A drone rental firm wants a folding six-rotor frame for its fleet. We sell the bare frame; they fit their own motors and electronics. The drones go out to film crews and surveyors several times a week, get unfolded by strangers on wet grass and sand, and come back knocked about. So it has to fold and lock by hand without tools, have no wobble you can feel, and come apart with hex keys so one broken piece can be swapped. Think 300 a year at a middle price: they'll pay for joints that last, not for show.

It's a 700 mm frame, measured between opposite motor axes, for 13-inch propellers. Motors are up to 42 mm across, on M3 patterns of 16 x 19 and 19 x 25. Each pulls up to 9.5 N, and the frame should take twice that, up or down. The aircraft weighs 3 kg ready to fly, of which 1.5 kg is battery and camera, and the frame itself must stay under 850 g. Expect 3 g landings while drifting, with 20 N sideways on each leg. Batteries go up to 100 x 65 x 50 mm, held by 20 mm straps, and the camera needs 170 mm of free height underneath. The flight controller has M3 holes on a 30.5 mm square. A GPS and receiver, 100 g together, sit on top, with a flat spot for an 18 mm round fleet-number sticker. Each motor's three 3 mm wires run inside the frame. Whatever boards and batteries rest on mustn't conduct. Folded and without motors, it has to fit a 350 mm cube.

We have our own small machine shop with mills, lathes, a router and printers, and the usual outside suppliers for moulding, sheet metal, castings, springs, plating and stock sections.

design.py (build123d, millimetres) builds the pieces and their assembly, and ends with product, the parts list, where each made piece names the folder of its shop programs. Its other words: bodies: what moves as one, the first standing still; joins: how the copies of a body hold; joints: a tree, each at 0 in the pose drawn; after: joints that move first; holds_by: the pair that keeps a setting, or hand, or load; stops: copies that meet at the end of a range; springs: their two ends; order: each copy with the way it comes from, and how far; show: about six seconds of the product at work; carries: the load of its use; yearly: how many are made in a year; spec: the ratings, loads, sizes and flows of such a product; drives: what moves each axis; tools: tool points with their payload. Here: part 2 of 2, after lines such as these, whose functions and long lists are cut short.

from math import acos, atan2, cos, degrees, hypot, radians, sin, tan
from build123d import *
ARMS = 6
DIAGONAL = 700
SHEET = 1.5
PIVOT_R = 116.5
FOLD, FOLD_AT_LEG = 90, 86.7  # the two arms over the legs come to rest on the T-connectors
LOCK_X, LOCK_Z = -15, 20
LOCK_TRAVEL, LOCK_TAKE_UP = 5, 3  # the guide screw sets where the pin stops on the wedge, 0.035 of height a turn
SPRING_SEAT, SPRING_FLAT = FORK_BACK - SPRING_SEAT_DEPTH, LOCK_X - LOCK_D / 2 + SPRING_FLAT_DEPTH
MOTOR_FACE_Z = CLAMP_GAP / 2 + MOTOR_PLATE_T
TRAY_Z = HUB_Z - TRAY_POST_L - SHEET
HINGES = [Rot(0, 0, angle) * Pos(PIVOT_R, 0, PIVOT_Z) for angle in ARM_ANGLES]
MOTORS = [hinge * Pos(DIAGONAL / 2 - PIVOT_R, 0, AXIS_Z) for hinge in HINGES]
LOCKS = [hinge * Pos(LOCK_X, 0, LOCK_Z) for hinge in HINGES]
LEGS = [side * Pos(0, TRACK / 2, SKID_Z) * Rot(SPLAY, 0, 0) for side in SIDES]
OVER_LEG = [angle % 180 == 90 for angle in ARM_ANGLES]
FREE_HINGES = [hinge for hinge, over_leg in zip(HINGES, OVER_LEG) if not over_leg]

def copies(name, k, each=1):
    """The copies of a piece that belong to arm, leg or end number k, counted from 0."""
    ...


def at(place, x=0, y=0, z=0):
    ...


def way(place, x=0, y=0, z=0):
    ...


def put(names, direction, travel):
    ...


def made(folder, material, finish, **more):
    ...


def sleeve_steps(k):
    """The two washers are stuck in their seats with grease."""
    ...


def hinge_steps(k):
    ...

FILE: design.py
def arm_steps(k):
    return [{"put": copies("Motor mount", k)}, put(copies("Motor dowel", k), UP, 10), put(copies("Arm tube", k), UNDER, 20),
            put(copies("Motor clamp", k), UNDER, 20), put(copies("Collar screw", k, 2), UP, 20)]


def leg_steps(k):
    leg = LEGS[k]
    fore, aft, up, down, out, inward = (way(leg, **{axis: sign}) for axis, sign in (("x", -1), ("x", 1), ("z", 1), ("z", -1), ("y", 1), ("y", -1)))
    cheeks, foams = copies("Leg cheek", k, 2), copies("Foam sleeve", k, 2)
    return [{"put": copies("Leg tube", k)}, put(copies("Leg holder", k), up, 35),
            put(cheeks[:1], fore, 10), put(cheeks[1:], aft, 10), put(copies("Leg strip", k), aft, 10),
            put(copies("Leg washer", k, 2), fore, 10), put(copies("Leg bolt", k, 2), fore, 40), put(copies("Holder screw", k), aft, 15),
            put(copies("T-connector", k), down, 30), put(copies("Skid tube", k), fore, 190),
            put(copies("Tee nut", k, 2), inward, 10), put(copies("Tee washer", k, 2), out, 10), put(copies("Tee screw", k, 2), out, 25),
            put(foams[:1], fore, 85), put(foams[1:], aft, 85)]


def hang_leg_steps(k):
    screws = copies("Cheek screw", k, 4)
    return [put([f"@leg {k + 1}"], UNDER, 30), put(screws[:2], way(LEGS[k], x=-1), 15), put(screws[2:], way(LEGS[k], x=1), 15)]


UP, UNDER = [0, 0, 1], [0, 0, -1]
CARBON = "phenolic laminate"
ALLOY, NYLON = "aluminium 6061-T6", "PA6-GF30"
RED, BLACK, MATT, STEEL = "#d8322e anodised", "black anodised", "#333335 plastic", "blackened steel"
FOLDS = [FOLD_AT_LEG if over_leg else FOLD for over_leg in OVER_LEG]
EACH = range(ARMS)
PAYLOAD_KG, PROOF_MOMENT = 1.5, 4.5  # the moment, in N m at a hinge, is twice that of full thrust
PROOF_FORCE = round(1000 * PROOF_MOMENT / (DIAGONAL / 2 - PIVOT_R), 1)
LANDING_FORCE, DRIFT_FORCE = 44, 20  # on one leg, when 3 kg land at 3 g while drifting sideways

product = {
    "name": "Folding hexacopter frame",
    "yearly": 300,
    "pieces": {
        "Bottom plate": made("bottom_plate", CARBON, MATT),
        "Top plate": made("top_plate", CARBON, MATT),
        "Deck": made("deck", CARBON, MATT),
        "Battery tray": made("battery_tray", CARBON, MATT),
        "Leg cheek": made("leg_cheek", CARBON, MATT),
        "Arm tube": made("arm_tube", CARBON, MATT),
        "Leg tube": made("leg_tube", CARBON, MATT),
        "Skid tube": made("skid_tube", CARBON, MATT),
        "Centre cap": made("centre_cap", ALLOY, RED),
        "Deck post": made("deck_post", "acetal (POM)", "black plastic"),
        "Tray post": made("tray_post", ALLOY, RED),
        "Hinge block": made("hinge_block", ALLOY, RED),
        "Arm sleeve": made("arm_sleeve", ALLOY, RED),
        "Lock knob": made("lock_knob", ALLOY, RED),
        "Motor mount": made("motor_mount", ALLOY, RED),
        "Motor clamp": made("motor_clamp", ALLOY, RED),
        "Leg mount": made("leg_mount", ALLOY, BLACK),
        "Leg holder": made("leg_holder", ALLOY, RED),
        "Leg strip": made("leg_strip", ALLOY, RED),
        "Pivot barrel": made("pivot_barrel", "steel C45", "nickel"),
        "Lock pin": made("lock_pin", "brass C360", "brass"),
        "Lock spring": made("lock_spring", "stainless steel 304", "stainless steel"),
        "T-connector": made("t_connector", NYLON, "black plastic"),
        "Foam sleeve": made("foam_sleeve", "foam", "black foam"),  # EVA, which the maker grinds round
        **{name: {"bought": "ISO2338 2x4", "finish": STEEL} for name in ("Root dowel", "Motor dowel")},
        "Guide screw": {"bought": "ISO4762 M2x25", "finish": STEEL},
        "Top screw": {"bought": "ISO4762 M2.5x6", "finish": STEEL},
        **{name: {"bought": "ISO7380 M2.5x6", "finish": STEEL} for name in ("Bottom screw", "Cheek screw", "Tray screw")},
        "Mount screw": {"bought": "ISO4762 M2.5x10", "finish": STEEL},
        "Deck screw": {"bought": "ISO7380 M2.5x8", "finish": STEEL},
        "Pivot screw": {"bought": "ISO7380 M2.5x4", "finish": "stainless steel"},
        "Collar screw": {"bought": "ISO4762 M2.5x8", "finish": STEEL},
        "Tee screw": {"bought": "ISO4762 M2.5x12", "finish": STEEL},
        "Leg bolt": {"bought": "ISO4762 M2.5x30", "finish": STEEL},
        **{name: {"bought": "ISO4762 M2x8", "finish": STEEL} for name in ("Knob screw", "Holder screw")},
        "Keel screw": {"bought": "ISO4762 M2x16", "finish": STEEL},
        "Wave washer": {"bought": "DIN137 M4", "finish": STEEL},
        "Thrust washer": {"bought": "NYLON M4", "finish": "black plastic"},
        "Pivot washer": {"bought": "ISO7089 M2.5"},
        **{name: {"bought": "ISO7089 M2.5", "finish": STEEL} for name in ("Leg washer", "Tee washer")},
        "Tee nut": {"bought": "ISO10511 M2.5", "finish": STEEL},
    },
    "bodies": {
        "hub": ["Bottom plate-1"],
        **{f"arm {k + 1}": [copy for name, each in (("Arm sleeve", 1), ("Root dowel", 1), ("Thrust washer", 1), ("Wave washer", 1), ("Keel screw", 2), ("Arm tube", 1),
                                                    ("Motor mount", 1), ("Motor dowel", 1), ("Motor clamp", 1), ("Collar screw", 2))
                            for copy in copies(name, k, each)] for k in EACH},
        **{f"lock {k + 1}": [copy for name, each in (("Lock pin", 1), ("Guide screw", 1), ("Lock knob", 2), ("Knob screw", 2)) for copy in copies(name, k, each)] for k in EACH},
    },
    "joins": [
        ["Centre cap-1", "Deck-1", "glue"],
        *[[f"{dowel}-{k + 1}", f"{seat}-{k + 1}", "press"] for k in EACH for dowel, seat in (("Root dowel", "Arm sleeve"), ("Motor dowel", "Motor mount"))],
        *[[f"Leg holder-{k + 1}", f"Leg tube-{k + 1}", "clamp"] for k in range(2)],
        *[[f"{clamp}-{k + 1}", f"Arm tube-{k + 1}", "clamp"] for k in EACH for clamp in ("Arm sleeve", "Motor mount", "Motor clamp")],
        *[[f"T-connector-{k + 1}", f"{held}-{k + 1}", "clamp"] for k in range(2) for held in ("Leg tube", "Skid tube")],
        *[[f"T-connector-{k + 1}", f"Skid tube-{k + 1}", "press"] for k in range(2)],  # the skid is a tight push in the slit seat before it is clamped
        *[[sleeve, f"Skid tube-{k + 1}", "press"] for k in range(2) for sleeve in copies("Foam sleeve", k, 2)],
    ],
    "joints": [
        # The pin holds an arm when level; folded, it stays by the friction of its wave washer
        *[{"name": f"fold {k + 1}", "type": "hinge", "on": "hub", "moves": f"arm {k + 1}", "at": at(HINGES[k]), "axis": way(HINGES[k], y=1), "range": [0, FOLDS[k]],
           "after": {f"lock {k + 1}": LOCK_TRAVEL}, "holds_by": [f"Lock pin-{k + 1}", f"Arm sleeve-{k + 1}"]} for k in EACH],
        *[{"name": f"lock {k + 1}", "type": "slide", "on": "hub", "moves": f"lock {k + 1}", "at": at(LOCKS[k]), "axis": way(LOCKS[k], x=-1), "range": [0, LOCK_TRAVEL]} for k in EACH],
    ],
    "stops": [
        *[{"joint": f"fold {k + 1}", "at": 0, "between": [f"Arm sleeve-{k + 1}", f"Hinge block-{k + 1}"]} for k in EACH],
        *[{"joint": f"fold {k + 1}", "at": FOLD, "between": [f"Arm sleeve-{k + 1}", f"Hinge block-{k + 1}"]} for k in EACH if FOLDS[k] == FOLD],
        *[{"joint": f"fold {k + 1}", "at": FOLD_AT_LEG, "between": [f"Motor mount-{k + 1}", f"T-connector-{k // 3 + 1}"]} for k in EACH if FOLDS[k] != FOLD],
        *[{"joint": f"lock {k + 1}", "at": 0, "between": [f"Guide screw-{k + 1}", f"Hinge block-{k + 1}"]} for k in EACH],
        *[{"joint": f"lock {k + 1}", "at": LOCK_TRAVEL, "between": [f"Lock pin-{k + 1}", f"Hinge block-{k + 1}"]} for k in EACH],
    ],
    "drives": [],  # the kit is sold without motors; arms and locks are worked by hand
    "springs": [{"copy": f"Lock spring-{k + 1}", "from": ["hub", at(HINGES[k], SPRING_SEAT, 0, LOCK_Z)], "to": [f"lock {k + 1}", at(HINGES[k], SPRING_FLAT, 0, LOCK_Z)]} for k in EACH],
    "order": [
        *[{"group": f"sleeve {k + 1}", "steps": sleeve_steps(k)} for k in EACH],
        *[{"group": f"hinge {k + 1}", "steps": hinge_steps(k)} for k in EACH],
        *[{"group": f"arm {k + 1}", "steps": arm_steps(k)} for k in EACH],
        *[{"group": f"leg {k + 1}", "steps": leg_steps(k)} for k in range(2)],
        {"put": ["Bottom plate-1"]},
        *[put([f"@hinge {k + 1}"], UP, 40) for k in EACH],
        put(copies("Bottom screw", 0, 4 * len(FREE_HINGES)), UNDER, 15),
        put(copies("Leg mount", 0, 2), UNDER, 20), put(copies("Mount screw", 0, 8), UNDER, 20),
        put(copies("Deck post", 0, ARMS), UP, 40), put(copies("Deck screw", 0, ARMS), UNDER, 15),
        *[step for k in range(2) for step in hang_leg_steps(k)],
        put(copies("Tray post", 0, 4), UNDER, 20), put(copies("Tray screw", 0, 4), UP, 40),
        put(["Battery tray-1"], UNDER, 210), put(copies("Tray screw", 1, 4), UNDER, 15),
        put(["Top plate-1"], UP, 20), put(copies("Top screw", 0, 4 * ARMS), UP, 15),
        put(["Deck-1"], UP, 20), put(copies("Deck screw", 1, ARMS), UP, 15), put(["Centre cap-1"], UP, 10),
        *[step for k in EACH for step in (put([f"@arm {k + 1}"], way(HINGES[k], x=1), 40), put(copies("Keel screw", k, 2), way(HINGES[k], y=-1), 25))],
    ],
    "show": [
        {"move": {f"lock {k + 1}": LOCK_TRAVEL for k in EACH}, "seconds": 0.6},
        {"move": {f"fold {k + 1}": FOLDS[k] for k in EACH}, "seconds": 2.2},
        {"move": {f"fold {k + 1}": 0 for k in EACH[::2]}, "seconds": 1.4},
        {"move": {f"fold {k + 1}": 0 for k in EACH[1::2]}, "seconds": 1.4},
        {"move": {f"lock {k + 1}": 0 for k in EACH}, "seconds": 0.4},
    ],
    "tools": [{"on": "Battery tray-1", "at": [0, 0, TRAY_Z + SHEET], "payload_kg": PAYLOAD_KG}],
    "carries": [{"on": ["Battery tray-1"], "newtons": round(PAYLOAD_KG * 9.81)}],
    "spec": {
        "grams": 675,
        "loads": [*[{"on": "Motor mount-1", "newtons": PROOF_FORCE, "way": push, "at": at(MOTORS[0], z=MOTOR_FACE_Z)} for push in (UP, UNDER)],
                  {"joint": "fold 1", "newton_metres": PROOF_MOMENT},
                  *[{"on": "T-connector-1", "newtons": force, "way": push, "at": at(LEGS[0])} for force, push in ((LANDING_FORCE, UP), (DRIFT_FORCE, [0, 1, 0]))]],
    },
}
